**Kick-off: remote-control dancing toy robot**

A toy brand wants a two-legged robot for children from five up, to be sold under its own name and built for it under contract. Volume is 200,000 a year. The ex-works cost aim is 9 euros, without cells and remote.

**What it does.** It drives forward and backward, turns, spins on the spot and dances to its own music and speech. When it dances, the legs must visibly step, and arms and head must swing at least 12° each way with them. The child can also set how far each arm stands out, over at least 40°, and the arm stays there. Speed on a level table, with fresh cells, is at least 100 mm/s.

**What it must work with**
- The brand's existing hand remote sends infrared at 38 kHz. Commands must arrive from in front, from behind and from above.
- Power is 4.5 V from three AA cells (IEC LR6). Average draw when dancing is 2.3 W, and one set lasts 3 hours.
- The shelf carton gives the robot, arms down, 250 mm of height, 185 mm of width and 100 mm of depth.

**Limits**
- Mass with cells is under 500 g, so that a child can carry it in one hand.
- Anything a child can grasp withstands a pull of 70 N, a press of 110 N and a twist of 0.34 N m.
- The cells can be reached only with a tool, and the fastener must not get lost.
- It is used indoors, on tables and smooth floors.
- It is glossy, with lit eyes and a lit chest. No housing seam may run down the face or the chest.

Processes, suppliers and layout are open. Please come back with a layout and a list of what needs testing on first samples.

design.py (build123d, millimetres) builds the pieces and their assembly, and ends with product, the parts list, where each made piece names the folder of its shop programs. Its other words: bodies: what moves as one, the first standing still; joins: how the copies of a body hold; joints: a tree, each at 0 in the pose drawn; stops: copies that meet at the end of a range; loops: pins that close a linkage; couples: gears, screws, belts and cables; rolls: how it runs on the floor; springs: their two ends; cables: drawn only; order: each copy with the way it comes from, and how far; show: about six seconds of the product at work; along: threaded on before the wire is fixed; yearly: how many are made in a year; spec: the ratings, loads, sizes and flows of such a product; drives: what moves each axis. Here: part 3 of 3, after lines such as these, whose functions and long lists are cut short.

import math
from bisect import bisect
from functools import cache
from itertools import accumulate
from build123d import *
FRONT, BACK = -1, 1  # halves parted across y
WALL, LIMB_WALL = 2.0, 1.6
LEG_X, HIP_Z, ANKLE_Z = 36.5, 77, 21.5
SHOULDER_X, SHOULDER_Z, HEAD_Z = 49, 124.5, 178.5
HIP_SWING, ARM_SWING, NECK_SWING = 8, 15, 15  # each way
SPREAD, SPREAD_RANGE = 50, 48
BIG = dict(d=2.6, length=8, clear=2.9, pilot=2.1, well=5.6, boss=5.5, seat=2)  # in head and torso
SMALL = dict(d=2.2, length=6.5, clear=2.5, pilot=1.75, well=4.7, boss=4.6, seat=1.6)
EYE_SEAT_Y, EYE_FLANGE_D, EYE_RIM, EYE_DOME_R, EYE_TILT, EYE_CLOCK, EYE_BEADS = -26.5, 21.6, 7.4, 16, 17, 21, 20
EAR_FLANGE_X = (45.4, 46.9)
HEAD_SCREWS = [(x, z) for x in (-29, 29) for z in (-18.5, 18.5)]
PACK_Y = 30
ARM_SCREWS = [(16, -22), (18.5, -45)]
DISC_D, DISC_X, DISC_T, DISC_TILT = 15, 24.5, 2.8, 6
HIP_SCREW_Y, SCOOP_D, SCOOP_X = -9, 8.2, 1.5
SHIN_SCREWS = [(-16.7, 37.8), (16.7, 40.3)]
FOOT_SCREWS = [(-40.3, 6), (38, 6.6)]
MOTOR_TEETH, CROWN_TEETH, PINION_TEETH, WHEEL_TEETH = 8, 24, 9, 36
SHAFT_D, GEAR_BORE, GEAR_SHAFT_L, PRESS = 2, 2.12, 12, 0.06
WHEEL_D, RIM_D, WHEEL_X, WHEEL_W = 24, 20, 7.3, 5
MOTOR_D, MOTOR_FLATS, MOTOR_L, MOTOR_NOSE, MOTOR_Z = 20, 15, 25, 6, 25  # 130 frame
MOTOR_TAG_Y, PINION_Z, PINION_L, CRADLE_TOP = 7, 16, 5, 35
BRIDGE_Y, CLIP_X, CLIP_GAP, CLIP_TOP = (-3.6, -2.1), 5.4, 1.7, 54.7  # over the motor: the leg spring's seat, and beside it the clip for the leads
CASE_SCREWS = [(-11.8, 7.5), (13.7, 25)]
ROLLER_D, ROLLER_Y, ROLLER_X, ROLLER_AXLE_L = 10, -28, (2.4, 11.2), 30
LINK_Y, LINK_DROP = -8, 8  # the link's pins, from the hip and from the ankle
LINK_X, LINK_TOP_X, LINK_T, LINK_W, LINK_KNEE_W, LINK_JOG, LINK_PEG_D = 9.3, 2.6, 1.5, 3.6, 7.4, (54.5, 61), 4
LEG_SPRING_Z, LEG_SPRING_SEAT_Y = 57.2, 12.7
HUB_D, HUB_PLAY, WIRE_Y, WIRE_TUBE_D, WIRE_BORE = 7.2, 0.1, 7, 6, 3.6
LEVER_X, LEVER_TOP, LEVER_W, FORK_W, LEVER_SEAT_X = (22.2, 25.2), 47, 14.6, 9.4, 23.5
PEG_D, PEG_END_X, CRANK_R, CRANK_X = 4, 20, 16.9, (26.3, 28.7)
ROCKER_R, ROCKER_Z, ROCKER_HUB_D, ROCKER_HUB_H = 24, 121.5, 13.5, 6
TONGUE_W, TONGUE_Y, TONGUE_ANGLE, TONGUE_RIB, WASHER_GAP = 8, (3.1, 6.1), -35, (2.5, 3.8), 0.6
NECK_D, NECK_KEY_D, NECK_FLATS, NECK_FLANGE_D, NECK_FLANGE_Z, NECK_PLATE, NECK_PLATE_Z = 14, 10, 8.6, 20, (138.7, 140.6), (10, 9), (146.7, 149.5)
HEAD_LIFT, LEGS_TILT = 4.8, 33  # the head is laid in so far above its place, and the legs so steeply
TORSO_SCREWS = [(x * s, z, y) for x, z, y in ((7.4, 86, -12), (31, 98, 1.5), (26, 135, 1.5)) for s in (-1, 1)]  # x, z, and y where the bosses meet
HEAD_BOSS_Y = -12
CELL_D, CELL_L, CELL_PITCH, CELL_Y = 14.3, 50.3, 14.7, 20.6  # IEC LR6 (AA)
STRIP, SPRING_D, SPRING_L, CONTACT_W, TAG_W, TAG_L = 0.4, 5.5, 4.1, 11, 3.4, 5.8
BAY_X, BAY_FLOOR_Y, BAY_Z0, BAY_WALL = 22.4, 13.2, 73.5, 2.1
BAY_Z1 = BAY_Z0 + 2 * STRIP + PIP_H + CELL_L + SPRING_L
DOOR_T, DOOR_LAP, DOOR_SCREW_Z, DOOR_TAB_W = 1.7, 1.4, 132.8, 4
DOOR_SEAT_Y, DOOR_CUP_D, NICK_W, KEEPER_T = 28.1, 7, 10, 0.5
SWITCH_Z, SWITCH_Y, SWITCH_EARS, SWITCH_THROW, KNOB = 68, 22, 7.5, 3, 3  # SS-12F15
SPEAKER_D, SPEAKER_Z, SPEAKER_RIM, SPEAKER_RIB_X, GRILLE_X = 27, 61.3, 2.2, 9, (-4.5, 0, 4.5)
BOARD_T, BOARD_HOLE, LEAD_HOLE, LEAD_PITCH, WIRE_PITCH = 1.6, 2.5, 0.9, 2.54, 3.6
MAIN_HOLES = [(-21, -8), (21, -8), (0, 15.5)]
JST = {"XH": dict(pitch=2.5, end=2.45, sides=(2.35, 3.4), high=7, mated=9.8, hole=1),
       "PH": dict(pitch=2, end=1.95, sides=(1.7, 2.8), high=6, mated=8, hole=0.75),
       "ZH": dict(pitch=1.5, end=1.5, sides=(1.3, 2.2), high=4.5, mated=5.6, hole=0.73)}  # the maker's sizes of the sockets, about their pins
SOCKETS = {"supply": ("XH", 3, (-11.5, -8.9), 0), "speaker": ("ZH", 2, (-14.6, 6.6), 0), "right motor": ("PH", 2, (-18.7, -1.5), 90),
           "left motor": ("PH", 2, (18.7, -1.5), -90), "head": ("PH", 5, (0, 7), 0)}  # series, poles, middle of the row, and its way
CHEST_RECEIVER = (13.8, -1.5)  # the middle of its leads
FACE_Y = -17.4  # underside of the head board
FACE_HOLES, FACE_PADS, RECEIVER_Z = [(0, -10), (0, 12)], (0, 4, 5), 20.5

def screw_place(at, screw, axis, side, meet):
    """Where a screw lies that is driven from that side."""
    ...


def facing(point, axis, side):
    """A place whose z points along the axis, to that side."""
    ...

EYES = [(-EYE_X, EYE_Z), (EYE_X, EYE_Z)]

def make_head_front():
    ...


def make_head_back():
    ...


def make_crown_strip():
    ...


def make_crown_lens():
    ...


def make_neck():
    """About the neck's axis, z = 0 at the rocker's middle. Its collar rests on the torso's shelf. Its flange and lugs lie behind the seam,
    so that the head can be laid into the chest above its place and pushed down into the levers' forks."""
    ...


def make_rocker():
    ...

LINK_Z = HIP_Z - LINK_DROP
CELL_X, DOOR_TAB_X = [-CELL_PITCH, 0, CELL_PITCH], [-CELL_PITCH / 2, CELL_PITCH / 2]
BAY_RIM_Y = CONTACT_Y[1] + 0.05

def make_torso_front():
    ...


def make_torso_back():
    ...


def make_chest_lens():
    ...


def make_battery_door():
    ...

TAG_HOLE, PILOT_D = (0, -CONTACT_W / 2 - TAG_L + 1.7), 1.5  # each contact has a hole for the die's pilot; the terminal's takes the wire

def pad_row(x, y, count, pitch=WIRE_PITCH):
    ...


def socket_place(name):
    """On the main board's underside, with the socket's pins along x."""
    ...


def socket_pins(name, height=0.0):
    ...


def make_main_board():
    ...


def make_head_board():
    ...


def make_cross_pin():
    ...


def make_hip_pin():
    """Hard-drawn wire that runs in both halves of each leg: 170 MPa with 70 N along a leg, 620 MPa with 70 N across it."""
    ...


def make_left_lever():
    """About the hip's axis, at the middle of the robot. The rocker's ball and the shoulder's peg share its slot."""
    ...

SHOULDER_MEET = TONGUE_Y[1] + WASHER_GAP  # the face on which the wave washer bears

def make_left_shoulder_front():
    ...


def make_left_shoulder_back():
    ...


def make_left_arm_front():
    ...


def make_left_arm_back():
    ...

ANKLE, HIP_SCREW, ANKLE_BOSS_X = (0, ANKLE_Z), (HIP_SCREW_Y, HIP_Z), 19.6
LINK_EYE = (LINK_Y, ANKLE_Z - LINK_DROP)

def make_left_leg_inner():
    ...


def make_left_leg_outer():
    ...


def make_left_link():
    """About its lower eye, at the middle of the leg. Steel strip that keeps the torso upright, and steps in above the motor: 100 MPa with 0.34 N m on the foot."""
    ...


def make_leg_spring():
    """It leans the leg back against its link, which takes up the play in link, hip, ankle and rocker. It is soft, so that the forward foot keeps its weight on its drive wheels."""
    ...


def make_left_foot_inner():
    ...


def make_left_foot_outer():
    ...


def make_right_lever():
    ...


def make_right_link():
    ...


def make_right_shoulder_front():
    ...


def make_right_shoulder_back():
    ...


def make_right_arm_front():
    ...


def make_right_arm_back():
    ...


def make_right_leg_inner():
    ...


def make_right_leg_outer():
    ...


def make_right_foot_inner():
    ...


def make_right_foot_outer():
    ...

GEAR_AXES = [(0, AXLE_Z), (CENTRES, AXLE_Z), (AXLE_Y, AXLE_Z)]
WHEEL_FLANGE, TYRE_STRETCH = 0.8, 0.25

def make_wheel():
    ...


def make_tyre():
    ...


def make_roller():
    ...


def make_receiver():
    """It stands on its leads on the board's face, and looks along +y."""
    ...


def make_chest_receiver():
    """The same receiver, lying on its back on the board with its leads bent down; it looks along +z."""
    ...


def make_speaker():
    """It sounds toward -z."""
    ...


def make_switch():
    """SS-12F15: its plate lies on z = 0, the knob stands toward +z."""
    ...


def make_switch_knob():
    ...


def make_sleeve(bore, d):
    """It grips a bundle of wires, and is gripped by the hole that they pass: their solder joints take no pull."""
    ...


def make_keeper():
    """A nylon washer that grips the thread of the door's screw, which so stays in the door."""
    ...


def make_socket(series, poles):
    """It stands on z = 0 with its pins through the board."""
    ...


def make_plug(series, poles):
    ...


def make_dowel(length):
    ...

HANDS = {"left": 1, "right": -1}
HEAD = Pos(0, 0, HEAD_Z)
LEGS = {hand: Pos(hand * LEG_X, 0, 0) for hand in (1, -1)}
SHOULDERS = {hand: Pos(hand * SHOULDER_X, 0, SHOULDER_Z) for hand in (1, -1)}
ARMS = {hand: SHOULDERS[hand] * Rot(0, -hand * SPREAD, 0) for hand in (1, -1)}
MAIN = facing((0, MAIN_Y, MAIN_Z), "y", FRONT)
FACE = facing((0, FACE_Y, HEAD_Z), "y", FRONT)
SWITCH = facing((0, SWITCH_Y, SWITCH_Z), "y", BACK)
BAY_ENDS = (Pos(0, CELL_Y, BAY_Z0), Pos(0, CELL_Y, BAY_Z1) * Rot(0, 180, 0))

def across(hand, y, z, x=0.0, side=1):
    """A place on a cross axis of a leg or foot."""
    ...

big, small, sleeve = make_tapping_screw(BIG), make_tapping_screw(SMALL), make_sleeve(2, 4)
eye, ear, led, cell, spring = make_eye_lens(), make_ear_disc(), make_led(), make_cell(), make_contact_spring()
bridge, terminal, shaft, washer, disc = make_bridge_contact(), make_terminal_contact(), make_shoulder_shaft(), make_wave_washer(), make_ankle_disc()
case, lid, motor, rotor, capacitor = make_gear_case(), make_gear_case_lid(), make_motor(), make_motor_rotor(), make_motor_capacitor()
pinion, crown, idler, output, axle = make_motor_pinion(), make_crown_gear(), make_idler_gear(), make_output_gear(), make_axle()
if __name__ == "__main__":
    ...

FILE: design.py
    wheel, tyre, roller, gear_shaft, roller_axle = make_wheel(), make_tyre(), make_roller(), make_dowel(GEAR_SHAFT_L), make_dowel(ROLLER_AXLE_L)
    leg_spring, motor_socket, motor_plug = make_leg_spring(), make_socket(*SOCKETS["left motor"][:2]), make_plug(*SOCKETS["left motor"][:2])
    assembly = Compound(children=[
        Pos() * make_torso_front(),  # Torso front-1
        Pos() * make_torso_back(),  # Torso back-1
        Pos() * make_chest_lens(),  # Chest lens-1
        Pos() * make_battery_door(),  # Battery door-1
        *[screw_place((x, z), BIG, "y", BACK, y) * big for x, z, y in TORSO_SCREWS],  # Torso screw
        facing((0, DOOR_SEAT_Y, DOOR_SCREW_Z), "y", BACK) * small,  # Door screw-1
        facing((0, BAY_RIM_Y, DOOR_SCREW_Z), "y", BACK) * make_keeper(),  # Retaining washer-1
        *[end * Pos(-CELL_PITCH, 0, 0) * terminal for end in BAY_ENDS],  # Terminal contact
        *[end * Pos(CELL_PITCH / 2, 0, 0) * bridge for end in BAY_ENDS],  # Bridge contact
        *[Pos(x, CELL_Y, BAY_Z0 + STRIP if x else BAY_Z1 - STRIP - SPRING_L) * spring for x in CELL_X],  # Contact spring
        *[Pos(x, CELL_Y, BAY_Z0 + STRIP + SPRING_L if x else BAY_Z1 - STRIP - SPRING_L) * Rot(0 if x else 180, 0, 0) * cell for x in CELL_X],  # Cell
        SWITCH * make_switch(),  # Switch-1
        SWITCH * Pos(SWITCH_THROW / 2, 0, 0) * make_switch_knob(),  # Switch knob-1
        *[facing((x, SWITCH_Y - 0.5, SWITCH_Z), "y", FRONT) * small for x in (-SWITCH_EARS, SWITCH_EARS)],  # Switch screw
        Pos(0, 0, SPEAKER_Z) * make_speaker(),  # Speaker-1
        MAIN * make_main_board(),  # Main board-1
        MAIN * Pos(0, 0, BOARD_T) * led,  # Chest LED-1
        MAIN * Pos(*CHEST_RECEIVER, BOARD_T) * make_chest_receiver(),  # Chest receiver-1
        *[MAIN * Pos(at) * Rot(180, 0, 0) * small for at in MAIN_HOLES],  # Main board screw
        MAIN * socket_place("supply") * make_socket(*SOCKETS["supply"][:2]),  # Supply socket-1
        MAIN * socket_place("supply") * make_plug(*SOCKETS["supply"][:2]),  # Supply plug-1
        MAIN * socket_place("speaker") * make_socket(*SOCKETS["speaker"][:2]),  # Speaker socket-1
        MAIN * socket_place("speaker") * make_plug(*SOCKETS["speaker"][:2]),  # Speaker plug-1
        MAIN * socket_place("head") * make_socket(*SOCKETS["head"][:2]),  # Head socket-1
        MAIN * socket_place("head") * make_plug(*SOCKETS["head"][:2]),  # Head plug-1
        *[MAIN * socket_place(f"{side} motor") * motor_socket for side in HANDS],  # Motor socket
        *[MAIN * socket_place(f"{side} motor") * motor_plug for side in HANDS],  # Motor plug
        facing((0, 0, HIP_Z), "x", 1) * make_hip_pin(),  # Hip pin-1
        facing((0, LINK_Y, LINK_Z), "x", 1) * make_cross_pin(),  # Cross pin-1
        HEAD * make_head_front(),  # Head front-1
        HEAD * make_head_back(),  # Head back-1
        HEAD * make_crown_strip(),  # Crown strip-1
        HEAD * make_crown_lens(),  # Crown lens-1
        *[HEAD * facing((x, EYE_SEAT_Y, z), "y", FRONT) * Rot(0, 0, -EYE_CLOCK if x > 0 else 180 + EYE_CLOCK) * eye for x, z in EYES],  # Eye lens

        *[HEAD * facing((hand * EAR_FLANGE_X[0], 0, 0), "x", hand) * ear for hand in (1, -1)],  # Ear disc
        *[HEAD * screw_place(at, BIG, "y", BACK, HEAD_BOSS_Y) * big for at in HEAD_SCREWS],  # Head screw
        FACE * make_head_board(),  # Head board-1
        *[FACE * Pos(*at, BOARD_T) * led for at in EYES],  # Eye LED
        FACE * Pos(0, RECEIVER_Z, 0) * Rot(0, 180, 0) * make_receiver(),  # Infrared receiver-1
        *[FACE * Pos(at) * Rot(180, 0, 0) * small for at in FACE_HOLES],  # Head board screw
        Pos(0, 0, ROCKER_Z) * make_neck(),  # Neck-1
        Pos(0, 0, ROCKER_Z) * make_rocker(),  # Rocker-1
        Pos(0, 0, ROCKER_Z - ROCKER_HUB_H / 2) * make_sleeve(3, 6),  # Neck sleeve-1
        *[SHOULDERS[hand] * Rot(0, 0, 90 - 90 * hand) * shaft for hand in (1, -1)],  # Shoulder shaft
        SHOULDERS[1] * make_left_shoulder_front(),  # Left shoulder front-1
        SHOULDERS[1] * make_left_shoulder_back(),  # Left shoulder back-1
        SHOULDERS[-1] * make_right_shoulder_front(),  # Right shoulder front-1
        SHOULDERS[-1] * make_right_shoulder_back(),  # Right shoulder back-1
        *[SHOULDERS[hand] * facing((0, TONGUE_Y[1], 0), "y", BACK) * washer for hand in (1, -1)],  # Wave washer
        *[SHOULDERS[hand] * facing((0, SHOULDER_MEET + SMALL["seat"], 0), "y", BACK) * small for hand in (1, -1)],  # Shoulder screw
        ARMS[1] * make_left_arm_front(),  # Left arm front-1
        ARMS[1] * make_left_arm_back(),  # Left arm back-1
        ARMS[-1] * make_right_arm_front(),  # Right arm front-1
        ARMS[-1] * make_right_arm_back(),  # Right arm back-1
        *[ARMS[hand] * screw_place((hand * x, z), SMALL, "y", BACK, 0) * small for hand in (1, -1) for x, z in ARM_SCREWS],  # Arm screw
        Pos(0, 0, HIP_Z) * make_left_lever(),  # Left lever-1
        Pos(0, 0, HIP_Z) * make_right_lever(),  # Right lever-1
        *[facing((hand * LEVER_SEAT_X, *HIP_SCREW), "x", -hand) * small for hand in (1, -1)],  # Lever screw
        *[facing((hand * LEVER_X[0], WIRE_Y, HIP_Z), "x", hand) * sleeve for hand in (1, -1)],  # Hip sleeve
        LEGS[1] * make_left_leg_inner(),  # Left leg inner-1
        LEGS[1] * make_left_leg_outer(),  # Left leg outer-1
        LEGS[-1] * make_right_leg_inner(),  # Right leg inner-1
        LEGS[-1] * make_right_leg_outer(),  # Right leg outer-1
        *[across(hand, *HIP_SCREW, hand * SCOOP_X, hand) * small for hand in (1, -1)],  # Hip screw
        *[LEGS[hand] * screw_place(at, SMALL, "x", -hand, 0) * small for hand in (1, -1) for at in SHIN_SCREWS],  # Shin screw
        *[Pos(hand * LEG_X, 0, ANKLE_Z) * Rot(0, 0, 90 - 90 * side) * facing((DISC_X, 0, 0), "x", 1) * disc for hand in (1, -1) for side in (1, -1)],  # Ankle disc
        LEGS[1] * Pos(0, *LINK_EYE) * make_left_link(),  # Left link-1
        LEGS[-1] * Pos(0, *LINK_EYE) * make_right_link(),  # Right link-1
        *[LEGS[hand] * facing((0, BRIDGE_Y[1], LEG_SPRING_Z), "y", BACK) * leg_spring for hand in (1, -1)],  # Leg spring
        LEGS[1] * make_left_foot_inner(),  # Left foot inner-1
        LEGS[1] * make_left_foot_outer(),  # Left foot outer-1
        LEGS[-1] * make_right_foot_inner(),  # Right foot inner-1
        LEGS[-1] * make_right_foot_outer(),  # Right foot outer-1
        *[LEGS[hand] * screw_place(at, SMALL, "x", -hand, 0) * small for hand in (1, -1) for at in FOOT_SCREWS],  # Foot screw
        *[LEGS[hand] * case for hand in (1, -1)],  # Gear case
        *[LEGS[hand] * lid for hand in (1, -1)],  # Gear case lid
        *[LEGS[hand] * screw_place(at, SMALL, "x", 1, 0) * small for hand in (1, -1) for at in CASE_SCREWS],  # Case screw
        *[LEGS[hand] * Pos(0, 0, MOTOR_Z) * motor for hand in (1, -1)],  # Motor
        *[LEGS[hand] * Pos(0, 0, MOTOR_Z) * rotor for hand in (1, -1)],  # Motor rotor
        *[LEGS[hand] * Pos(0, 0, MOTOR_Z + MOTOR_L + 2.6) * capacitor for hand in (1, -1)],  # Motor capacitor
        *[LEGS[hand] * Pos(0, 0, PINION_Z) * pinion for hand in (1, -1)],  # Motor pinion
        *[across(hand, *at, -GEAR_SHAFT_L / 2) * gear_shaft for hand in (1, -1) for at in GEAR_AXES[:2]],  # Gear shaft
        *[across(hand, *GEAR_AXES[0]) * crown for hand in (1, -1)],  # Crown gear
        *[across(hand, *GEAR_AXES[1]) * idler for hand in (1, -1)],  # Idler gear
        *[across(hand, *GEAR_AXES[2]) * output for hand in (1, -1)],  # Output gear
        *[across(hand, *GEAR_AXES[2]) * axle for hand in (1, -1)],  # Axle
        *[across(hand, *GEAR_AXES[2], side * WHEEL_X, side) * wheel for hand in (1, -1) for side in (1, -1)],  # Wheel
        *[across(hand, *GEAR_AXES[2], side * (WHEEL_X + WHEEL_FLANGE), side) * tyre for hand in (1, -1) for side in (1, -1)],  # Tyre
        *[across(hand, ROLLER_Y, ROLLER_D / 2, -ROLLER_AXLE_L / 2) * roller_axle for hand in (1, -1)],  # Roller axle
        *[across(hand, ROLLER_Y, ROLLER_D / 2, 0, side) * roller for hand in (1, -1) for side in (1, -1)],  # Roller
    ])


# ---------------------------------------------------------------- the product

X, Y, Z = ([float(k == i) for k in range(3)] for i in range(3))
WHITE, BLACK, BLUE, NATURAL = "#f4f4f4 plastic", "black plastic", "#1238dc plastic", "#efe9d6 plastic"
LEFT_RIGHT = [f"{side} {name}" for side in ("Left", "Right") for name in ("shoulder front", "shoulder back", "arm front", "arm back", "leg inner", "leg outer")]
MADE = [("ABS", WHITE, ["Torso front", "Torso back", "Battery door", "Head front", "Head back", *LEFT_RIGHT]),
        ("ABS", BLACK, ["Crown strip", "Neck", "Ankle disc", "Left foot inner", "Left foot outer", "Right foot inner", "Right foot outer"]),
        ("ABS", BLUE, ["Chest lens", "Crown lens", "Eye lens", "Ear disc"]),  # clear MABS, tinted blue, which lets light and infrared through
        ("ABS", "#e8c020 plastic", ["Gear case", "Gear case lid"]),
        ("acetal (POM)", NATURAL, ["Rocker", "Shoulder shaft", "Crown gear", "Output gear"]),
        ("PA6", NATURAL, ["Motor pinion", "Idler gear"]), ("PA6-GF30", NATURAL, ["Left lever", "Right lever"]),
        ("acetal (POM)", BLACK, ["Roller"]), ("PP", BLACK, ["Wheel"]), ("TPE", "black rubber", ["Tyre"]),
        ("cold-heading steel C10C", "nickel", ["Cross pin", "Axle"]), ("steel DC01", "zinc steel", ["Left link", "Right link"]),
        ("spring steel", "nickel", ["Hip pin", "Bridge contact", "Terminal contact"]), ("stainless steel 304", "nickel", ["Contact spring"]),
        ("stainless steel 304", "stainless steel", ["Leg spring"]),
        ("FR4", "green", ["Main board", "Head board"])]
MOTOR = "brushed DC motor, 130 frame with a knurled shaft, 4.5 V 1 W, 6800 rpm"
SLIDE_SWITCH = "slide switch SS-12F15, 0.5 A"
CONNECTORS = [("Supply", ("B3B-XH-A", "XHP-3"), 3), ("Motor", ("B2B-PH-K-S", "PHR-2"), 2), ("Speaker", ("B2B-ZR", "ZHR-2"), 1), ("Head", ("B5B-PH-K-S", "PHR-5"), 2)]
PLUGGED = [("Supply", 1), ("Motor", 1), ("Motor", 2), ("Speaker", 1), ("Head", 1)]
SOCKET_COPIES, PLUG_COPIES = ([f"{name} {half}-{n}" for name, n in PLUGGED] for half in ("socket", "plug"))
BOUGHT = {**{name: {"bought": "TAPPING 2.6x8"} for name in ("Torso screw", "Head screw")},
          **{f"{name} screw": {"bought": "TAPPING 2.2x6.5"} for name in ("Door", "Switch", "Main board", "Head board", "Shoulder", "Arm", "Lever", "Hip", "Shin", "Foot", "Case")},
          "Cell": {"bought": "CELL AA", "grams": 23},
          "Wave washer": {"bought": "wave spring washer 6.4 x 11 x 0.15, free height 1.2, 15 N at 0.6", "finish": "stainless steel", "material": "stainless spring steel 301", "grams": 0.07, "flexible": True},
          "Neck sleeve": {"bought": "silicone sleeve 3 x 6", "finish": "black rubber", "material": "silicone", "grams": 0.2},
          "Hip sleeve": {"bought": "silicone sleeve 2 x 4", "finish": "black rubber", "material": "silicone", "grams": 0.1},
          "Retaining washer": {"bought": f"nylon retaining washer for a 2.2 screw, 5 x {KEEPER_T}", "finish": NATURAL, "material": "PA6", "grams": 0.01},
          **{f"{name} {half}": {"bought": f"JST {number} {half}, {amps} A", "finish": NATURAL, "material": "PA6", "grams": 0.15}
             for name, numbers, amps in CONNECTORS for half, number in zip(("socket", "plug"), numbers)},
          "Gear shaft": {"bought": f"ISO2338 {SHAFT_D}x{GEAR_SHAFT_L}"}, "Roller axle": {"bought": f"ISO2338 {SHAFT_D}x{ROLLER_AXLE_L}"},
          "Motor": {"bought": MOTOR, "finish": "zinc steel", "material": "steel", "grams": 12},
          "Motor rotor": {"bought": MOTOR, "finish": "copper", "material": "steel", "grams": 5.5},
          "Motor capacitor": {"bought": "ceramic suppression capacitor 100 nF 50 V", "finish": "#c8822a plastic", "material": "ceramic", "grams": 0.1},
          "Switch": {"bought": SLIDE_SWITCH, "finish": "zinc steel", "material": "steel", "grams": 0.9},
          "Switch knob": {"bought": SLIDE_SWITCH, "finish": BLACK, "material": "PA6", "grams": 0.2},
          "Speaker": {"bought": "speaker 27 mm, 8 ohm 0.5 W", "finish": "zinc steel", "material": "steel", "grams": 5},
          **{name: {"bought": "LED 5 mm, white, 20 mA", "finish": "clear", "material": "epoxy", "grams": 0.3} for name in ("Chest LED", "Eye LED")},
          **{name: {"bought": f"infrared receiver TSOP38238, 38 kHz{leads}", "finish": BLACK, "material": "epoxy", "grams": 0.4}
             for name, leads in (("Infrared receiver", ""), ("Chest receiver", ", leads bent square"))}}


def copies(name, *numbers):
    return [f"{name}-{n}" for n in numbers]


def put(names, way=None, travel=40, side=1):
    return {"put": [names] if isinstance(names, str) else names, **({"from": [side * v for v in way], "travel": travel} if way else {})}


def hinge(name, on, moves, at, axis, **more):
    return {"name": name, "type": "hinge", "on": on, "moves": moves, "at": list(at), "axis": axis, **more}


def wire(colour, *through):
    """28 AWG of 19 strands, in PVC."""
    return {"d": 0.9, "finish": f"{colour} plastic", "through": [[body, list(point), list(way)] for body, point, way in through]}


def plug_poles(name):
    """Where the wires enter a plug."""
    return [tuple((MAIN * Pos(pin)).position) for pin in socket_pins(name, JST[SOCKETS[name][0]]["mated"])]


bodies = {"torso": [], "switch knob": ["Switch knob-1"],
          "head": [*[f"{name}-1" for name in ("Head front", "Head back", "Crown strip", "Crown lens", "Head board", "Infrared receiver", "Neck", "Rocker", "Neck sleeve")],
                   *[copy for name in ("Eye lens", "Ear disc", "Eye LED", "Head board screw") for copy in copies(name, 1, 2)], *copies("Head screw", 1, 2, 3, 4)]}
joins = [["Chest lens-1", "Torso front-1", "glue"], ["Crown lens-1", "Crown strip-1", "glue"], ["Rocker-1", "Neck-1", "press"], ["Neck sleeve-1", "Neck-1", "press"],
         ["Chest LED-1", "Main board-1", "solder"], ["Chest receiver-1", "Main board-1", "solder"], ["Infrared receiver-1", "Head board-1", "solder"],
         *[[socket, "Main board-1", "solder"] for socket in SOCKET_COPIES], *[[*pair, "press"] for pair in zip(PLUG_COPIES, SOCKET_COPIES)],
         *[[spring, plate, "solder"] for spring, plate in zip(copies("Contact spring", 1, 2, 3), ("Terminal contact-1", "Bridge contact-2", "Bridge contact-1"))]]
joints = [{"name": "power", "type": "slide", "on": "torso", "moves": "switch knob", "at": [0, SWITCH_Y, SWITCH_Z], "axis": X, "range": [-SWITCH_THROW, 0], "holds_by": ["Switch knob-1", "Switch-1"]}]
stops = [{"joint": "power", "at": end, "between": ["Switch knob-1", "Switch-1"]} for end in (-SWITCH_THROW, 0)]
loops, couples, drives, springs, wheels, limb_groups = [], [], [], [], [], []

# One rail: 4.5 V from three AA cells, through the main board's two 4 A MOSFETs and its resettable fuse; 0.5 A dancing, 1.1 A while the motors start.
# The slide switch joins the gate of one of these MOSFETs to minus, and carries 0.04 mA.
# Motors (0.38 A each at stall): a DRV8837 bridge each, 1.8 A, by two wires through each hip, which a clip on the gear case holds beside the tags.
# Speaker: the voice chip's push-pull output. Chest lamp and the receiver that looks ahead: on the main board.
# Eye lamps and the receiver that looks up, for commands from behind: five wires through the neck.
# Each lead is bought with its keyed plug on; its tinned ends are threaded through their sleeve and soldered while the limb is still open.
# The supply lead is over 120 long, so that it is plugged in with the back lying beside the chest; its loops fold down in front of the cells.
(minus, plus, gate), tag_y, switch_y = plug_poles("supply"), CELL_Y + TAG_HOLE[1], SWITCH_Y - 7.5
minus_tag, plus_tag = (-CELL_PITCH, tag_y, BAY_Z0 + STRIP), (CELL_PITCH, tag_y, BAY_Z1 - STRIP)
UP, DOWN, RIGHT, LEFT, AHEAD = (0, 0, 1), (0, 0, -1), (1, 0, 0), (-1, 0, 0), (0, -1, 0)
in_torso = lambda *points: [("torso", *point) for point in points]
cables = [wire("black", *in_torso((minus_tag, (0, -0.3, 1)), ((-15, 9.6, 84), UP), ((-15, 9.6, 106), UP), ((-8, 9.6, 113), RIGHT), ((7, 9.6, 113), RIGHT), ((13, 9.6, 104), DOWN),
                                  ((6, 9, 95), LEFT), ((-8, 5.5, 94), (-1, -0.3, 0)), (minus, AHEAD))),
          wire("red", *in_torso((plus_tag, (0, -0.3, -1)), ((16, 8, 116), DOWN), ((16, 7.4, 101), DOWN), ((9, 7.4, 93), LEFT), ((-6, 7.4, 97), (-1, 0, 0.5)), ((-12, 7.4, 105), UP), ((-5, 7.4, 111), RIGHT),
                                ((5, 6, 109), (1, 0, -0.6)), ((7, 4.6, 102), (-0.6, 0, -1)), ((-5, 2.6, 98), (-1, -0.2, -0.1)), (plus, AHEAD))),
          wire("green", *in_torso(((0, switch_y, SWITCH_Z), AHEAD), ((0, 7.5, 75), UP), ((0, 6.5, 88), UP), ((-3, 4.4, 96), (-0.6, -0.2, 1)), ((-12, 4.2, 104), UP), ((-5, 4.2, 108), RIGHT),
                                  ((9, 3, 107), (1, 0, -0.4)), ((13, 2, 99), DOWN), ((6, 1.4, 93.5), LEFT), ((-4, 0.8, 94.6), (-1, -0.1, 0.1)), (gate, AHEAD))),
          wire("black", *in_torso(((-3, switch_y, SWITCH_Z), (-0.3, -1, 0)), ((-8, 10, 68.5), (-1, -0.2, 0.2)), (minus_tag, (-0.3, 0, 1))))]
for k, (pad, colour) in enumerate(zip(plug_poles("speaker"), ("white", "white"))):
    cables.append(wire(colour, *in_torso(((4 * k - 5, -11.5, SPEAKER_Z + SPEAKER_RIM), UP), ((1.5 * k - 15, -11, 75), (-0.2, 0.2, 1)), ((1.5 * k - 15.5, -3, 88), (0, 0.3, 1)),
                                         ((pad[0] - 1, -1.5, 102), UP), (pad, AHEAD))))
for k, (pad, (x, z), colour) in enumerate(zip(plug_poles("head"), pad_row(*FACE_PADS), ("red", "black", "yellow", "blue", "green"))):
    u, v = (0.8 * turn(math.radians((180, 108, 252, 36, 324)[k])) for turn in (math.cos, math.sin))
    cables.append(wire(colour, ("torso", pad, (0, 1, 0)), ("torso", (u * 2, v - 2, 113), (0, 0.7, 0.7)), ("head", (u, v, ROCKER_Z - ROCKER_HUB_H / 2), Z), ("head", (u, v, NECK_PLATE_Z[1] + 3), Z),
                       ("head", (x * 0.7, v - 2, HEAD_Z - 6), (0, -0.3, 1)), ("head", (x, FACE_Y, HEAD_Z + z), (0, -1, 0))))

for n, (side, hand) in enumerate(HANDS.items(), 1):
    name, x, pair = side.capitalize(), hand * LEG_X, (2 * n - 1, 2 * n)
    one = lambda *pieces: [f"{piece}-{n}" for piece in pieces]
    two = lambda *pieces: [copy for piece in pieces for copy in copies(piece, *pair)]
    own = lambda *pieces: [f"{name} {piece}-1" for piece in pieces]
    leg, foot, shoulder = f"{side} leg", f"{side} foot", f"{side} shoulder"
    bodies |= {leg: [*own("leg inner", "leg outer", "lever"), *one("Hip screw", "Lever screw", "Hip sleeve"), *two("Shin screw", "Ankle disc")],
               foot: [*own("foot inner", "foot outer"), *one("Gear case", "Gear case lid", "Motor", "Motor capacitor", "Roller axle", "Leg spring"), *two("Foot screw", "Case screw", "Gear shaft")],
               f"{side} link": own("link"), f"{side} wheels": [*one("Axle", "Output gear"), *two("Wheel", "Tyre")],
               f"{side} idler": one("Idler gear"), f"{side} crown": one("Crown gear"), f"{side} rotor": one("Motor rotor", "Motor pinion"),
               shoulder: [*own("shoulder front", "shoulder back"), *one("Shoulder shaft", "Shoulder screw", "Wave washer")],
               f"{side} arm": [*own("arm front", "arm back"), *two("Arm screw")]}
    joins += [[f"Eye lens-{n}", "Head front-1", "glue"], [f"Eye LED-{n}", "Head board-1", "solder"], [*one("Motor capacitor", "Motor"), "solder"],
              [f"Terminal contact-{n}", "Torso back-1", "press"], [f"Bridge contact-{n}", "Torso back-1", "press"],
              [*one("Motor pinion", "Motor rotor"), "press"], [*one("Output gear", "Axle"), "press"], [*one("Hip sleeve"), *own("leg inner"), "press"],
              *[[disc, half, "glue"] for disc, half in zip(two("Ankle disc"), own("leg outer", "leg inner")[::hand])],
              *[[hub, f"Axle-{n}", "press"] for hub in two("Wheel")], *[[*parts, "press"] for parts in zip(two("Tyre"), two("Wheel"))]]
    joints += [hinge(f"{side} hip", "torso", leg, (x, 0, HIP_Z), X, range=[-HIP_SWING, HIP_SWING], holds_by="load"),  # the two driven feet move it, rolling in turn
               hinge(f"{side} ankle", leg, foot, (x, *ANKLE), X, range=[-HIP_SWING, HIP_SWING]),
               hinge(f"{side} link", "torso", f"{side} link", (hand * (LEG_X - LINK_TOP_X - LINK_T / 2), LINK_Y, LINK_Z), X, range=[-HIP_SWING, HIP_SWING]),
               hinge(f"{side} wheels", foot, f"{side} wheels", (x, *GEAR_AXES[2]), X), hinge(f"{side} idler", foot, f"{side} idler", (x, *GEAR_AXES[1]), X),
               hinge(f"{side} crown", foot, f"{side} crown", (x, *GEAR_AXES[0]), X), hinge(f"{side} rotor", foot, f"{side} rotor", (x, 0, MOTOR_Z), Z),
               hinge(shoulder, "torso", shoulder, (hand * 36, 0, SHOULDER_Z), X, range=[-ARM_SWING - 0.1, ARM_SWING + 0.1]),
               hinge(f"{side} spread", shoulder, f"{side} arm", (hand * SHOULDER_X, TONGUE_Y[0], SHOULDER_Z), [0, -hand, 0], range=[-SPREAD_RANGE, 0], holds_by=[f"Wave washer-{n}", *own("arm back")])]
    for k, way in zip(pair, (1, -1)):
        bodies[f"roller {k}"] = [f"Roller-{k}"]
        joints.append(hinge(f"roller {k}", foot, f"roller {k}", (x + way * sum(ROLLER_X) / 2, ROLLER_Y, ROLLER_D / 2), X))
        wheels.append([f"roller {k}", f"Roller-{k}"])
    wheels.append([f"{side} wheels", *two("Tyre")])
    stops += [{"joint": f"{side} spread", "at": end, "between": own("arm back", "shoulder back")} for end in (-SPREAD_RANGE, 0)]
    stops += [{"joint": f"{side} hip", "at": end, "between": [*own("leg inner"), "Torso front-1"]} for end in (-HIP_SWING, HIP_SWING)]
    loops += [{"between": [f"{side} link", foot], "at": [hand * (LEG_X - LINK_X - LINK_T / 2), *LINK_EYE], "axis": X},
              {"type": "slot", "between": [leg, shoulder], "at": [hand * sum(LEVER_X) / 2, 0, SHOULDER_Z - CRANK_R], "axis": X, "along": Z}]
    couples += [{"follows": f"{side} idler", "drive": f"{side} wheels", "ratio": -WHEEL_TEETH / PINION_TEETH, "between": one("Idler gear", "Output gear")},
                {"follows": f"{side} crown", "drive": f"{side} idler", "ratio": -WHEEL_TEETH / PINION_TEETH, "between": one("Crown gear", "Idler gear")},
                {"follows": f"{side} rotor", "drive": f"{side} crown", "ratio": CROWN_TEETH / MOTOR_TEETH, "between": one("Motor pinion", "Crown gear")}]
    # 0.74 mN m at 3,400 rpm and 1.47 at stall, through 48:1 at 65%; the speed is that on a level floor
    drives.append({"joint": f"{side} wheels", "by": one("Motor", "Motor rotor"), "rated": 0.023, "peak": 0.046, "speed": 660, "brake": False})
    for way, pad, colour in zip((-1, 1), plug_poles(f"{side} motor"), ("blue", "yellow")):
        y, inward, clip_y, clip_z = WIRE_Y + 0.47 * way, (-hand, 0, 0), BRIDGE_Y[1] + CLIP_GAP / 2 + 0.45 * way, MOTOR_Z + MOTOR_L + 2.3
        cables.append(wire(colour, (foot, (x, way * MOTOR_TAG_Y, MOTOR_Z + MOTOR_L + 3), (hand, -0.3 * way, -0.3)), (foot, (x + hand * CLIP_X, clip_y, clip_z), (hand, 0, 0)),
                           (foot, (x + hand * 8, clip_y, clip_z), (hand, 0, 0)), (leg, (x + hand * 11, clip_y, 56.5), (0, -0.3, 1)), (leg, (x + hand * 8, -5.5 + 0.5 * way, 62 - 0.4 * way), (-0.4 * hand, 0, 1)),
                           (leg, (x + hand * 6.5, 0, 66.5 - 0.5 * way), (0, 1, 0.3)), (leg, (x + hand * 4, y, 71), (-0.3 * hand, 0.2, 1)),
                           (leg, (x - hand * 5, y, HIP_Z), inward), (leg, (hand * (LEVER_X[0] + 0.3), y, HIP_Z), inward), ("torso", (hand * 19.4, y - 0.5, 82), (0, -0.2, 1)),
                           ("torso", (hand * 19.3, 0.5 + way, 96), (0, -0.2, 1)), ("torso", pad, (0, -1, 0))))
    springs.append({"copy": f"Leg spring-{n}", "from": [foot, [x, BRIDGE_Y[1], LEG_SPRING_Z]], "to": [leg, [x, LEG_SPRING_SEAT_Y, LEG_SPRING_Z]]})
    drive = [put(one("Gear case")), put(two("Gear shaft"), X), put(one("Crown gear"), X),
             {"group": f"{side} axle", "steps": [put(one("Axle")), put(one("Output gear"), X)]}, put(f"@{side} axle", X), put(one("Idler gear"), X),
             {"group": f"{side} motor", "steps": [put(one("Motor", "Motor rotor")), put(one("Motor pinion"), Z, side=-1), put(one("Motor capacitor"), Z)]},
             put(f"@{side} motor", X), put(one("Gear case lid"), X), put(two("Case screw"), X)]
    for k, way in zip(pair, (1, -1)):
        drive += [{"group": f"wheel {k}", "steps": [put(f"Wheel-{k}"), put(f"Tyre-{k}", X, side=way)]}, put(f"@wheel {k}", X, side=way)]
    inward = lambda names: put(names, X, 60, -hand)
    limb_groups += [{"group": leg, "steps": [
                        put(own("foot outer")), {"group": f"{side} drive", "steps": drive}, inward(f"@{side} drive"), inward(own("link")), inward(one("Roller axle")),
                        *[inward(roller) for roller in two("Roller")[::hand]], inward(own("foot inner")), inward(two("Foot screw")), put(one("Leg spring"), Y),
                        put(own("leg outer"), X, 60, hand), inward(own("leg inner")), inward(two("Shin screw")), put(one("Hip screw"), X, side=hand),
                        *[put(disc, X, side=way) for disc, way in zip(two("Ankle disc"), (1, -1))], inward(one("Hip sleeve")), inward(own("lever")), inward(one("Lever screw"))]},
                    {"group": shoulder, "steps": [
                        put(own("shoulder front")), put(own("arm front"), Y), put(one("Shoulder shaft"), Y), put(own("arm back"), Y), put(two("Arm screw"), Y),
                        put(one("Wave washer"), Y), put(own("shoulder back"), Y), put(one("Shoulder screw"), Y)]}]

# Greased as they go together, with a toy-grade PAO and PTFE grease that is safe on ABS: hip pin, cross pin, ankle trunnions, both eyes of each link and its boss in the leg,
# the levers' forks, the shoulders' shafts, the neck in its collar and on its shelf, and the gears with their shafts. The arms' friction hinges, the tyres and cemented faces stay dry
joints.append(hinge("neck", "torso", "head", (0, 0, NECK_FLANGE_Z[0]), Z, range=[-NECK_SWING, NECK_SWING]))
couples += [{"follows": "neck", "drive": "left hip", "ratio": -NECK_SWING / HIP_SWING, "between": ["Rocker-1", "Left lever-1"]},
            {"follows": "right hip", "drive": "neck", "ratio": HIP_SWING / NECK_SWING, "between": ["Right lever-1", "Rocker-1"]}]
order = [*limb_groups,
         {"group": "head", "steps": [
             put("Head front-1"), put(copies("Eye lens", 1, 2), Y),
             {"group": "head board", "steps": [put("Head board-1"), put(copies("Eye LED", 1, 2), Y, side=-1), put("Infrared receiver-1", Y)]},
             put("@head board", Y), put(copies("Head board screw", 1, 2), Y), put(copies("Ear disc", 1, 2), Y),
             {"group": "crown", "steps": [put("Crown strip-1"), put("Crown lens-1", Z, side=-1)]},
             put("@crown", Y, 60), {"group": "neck", "steps": [put("Neck-1"), put("Rocker-1", Z, side=-1), put("Neck sleeve-1", Z)]},
             put("@neck", Y), put("Head back-1", Y, 60), put(copies("Head screw", 1, 2, 3, 4), Y, 60)]},
         {"group": "chest", "steps": [
             put("Torso front-1"), put("Chest lens-1", Y), {"group": "main board", "steps": [put("Main board-1"), put(["Chest LED-1", "Chest receiver-1"], Y, side=-1), put(SOCKET_COPIES, Y)]},
             put("@main board", Y), put(copies("Main board screw", 1, 2, 3), Y), put("Speaker-1", Y)]},
         {"group": "back", "steps": [
             put("Torso back-1"),
             {"group": "minus contact", "steps": [put("Terminal contact-1"), put("Contact spring-1", Z)]}, put("@minus contact", Y), put("Terminal contact-2", Y),
             {"group": "upper bridge", "steps": [put("Bridge contact-2"), put("Contact spring-2", Z, side=-1)]}, put("@upper bridge", Y),
             {"group": "lower bridge", "steps": [put("Bridge contact-1"), put("Contact spring-3", Z)]}, put("@lower bridge", Y),
             put(["Switch-1", "Switch knob-1"], Y, side=-1), put(copies("Switch screw", 1, 2), Y, side=-1)]},
         {"group": "legs", "steps": [put("@left leg"), put(["Hip pin-1", "Cross pin-1"], X, 90, -1), put("@right leg", X, 60, -1)]},
         # The chest lies on its face and is the nest. The levers' forks slide onto the shoulders' pegs, and the legs swing down about them into the saddles.
         put("@chest"), put("@left shoulder", Y), put("@right shoulder", Y),
         {**put("@legs", [0, math.sin(math.radians(LEGS_TILT)), -math.cos(math.radians(LEGS_TILT))], 80), "turn": {"at": [0, 0, SHOULDER_Z - CRANK_R], "axis": X, "angle": LEGS_TILT}},
         {"put": ["@head"], "path": [[0, 0, HEAD_LIFT], [0, 60, 0]]}, put(PLUG_COPIES, Y), put("@back", Y, 80),
         put(copies("Torso screw", 1, 2, 3, 4, 5, 6), Y, 60), put(copies("Cell", 1, 2, 3), Y), put("Retaining washer-1", Y),
         {"put": ["Battery door-1"], "turn": {"at": [0, PACK_Y - WALL, BAY_Z0 - DOOR_LAP], "axis": X, "angle": -25}, "from": [0, 0.42, 0.91], "travel": 60}, put("Door screw-1", Y)]

PULL, SQUEEZE, TWIST = 70, 110, 0.34
palm = (ARMS[1] * Pos(ARM_SCREWS[1][0], 0, ARM_SCREWS[1][1])).position
loads = [{"on": "Left arm back-1", "newtons": PULL, "way": list((palm - SHOULDERS[1].position).normalized()), "at": list(palm)},
         {"on": "Left arm back-1", "newtons": PULL, "way": Y, "at": list(palm)}, {"on": "Left leg outer-1", "newtons": PULL, "way": [0, 0, -1], "at": [LEG_X, *ANKLE]},
         {"on": "Head back-1", "newtons": PULL, "way": Z}, {"on": "Crown lens-1", "newtons": SQUEEZE, "way": [0, 0, -1]}, {"on": "Chest lens-1", "newtons": SQUEEZE, "way": Y},
         *[{"joint": joint, "newton_metres": TWIST} for joint in ("neck", "left shoulder", "left spread", "left hip", "left ankle")]]

product = {
    "name": "Remote-control dancing toy robot",
    "yearly": 200000,
    "pieces": {**{name: {"folder": name.lower().replace(" ", "_"), "material": material, "finish": finish} for material, finish, names in MADE for name in names}, **BOUGHT},
    "bodies": bodies, "joins": joins, "joints": joints, "stops": stops, "loops": loops, "couples": couples, "drives": drives, "springs": springs, "cables": cables, "order": order,
    "rolls": {"along": [0, -1, 0], "wheels": wheels},
    # The motors make the steps, which swing arms and head; a hand sets the arms' spread.
    "show": [{"light": True, "seconds": 0.4},
             {"move": {"left hip": -HIP_SWING, "roll": 30}, "seconds": 0.6}, {"move": {"left hip": HIP_SWING, "roll": 90}, "seconds": 0.9},
             {"move": {"left hip": -HIP_SWING, "roll": 150, "left spread": -40, "right spread": -40}, "seconds": 1},
             {"move": {"left hip": HIP_SWING, "roll": 90}, "seconds": 0.9}, {"move": {"left hip": -HIP_SWING, "roll": 30, "left spread": 0, "right spread": 0}, "seconds": 1},
             {"move": {"left hip": 0, "roll": 0}, "seconds": 0.7}],
    "spec": {"size": [212, None, 220], "grams": 400, "volts": 4.5, "watts": 2.3, "run_hours": 3, "loads": loads},
}
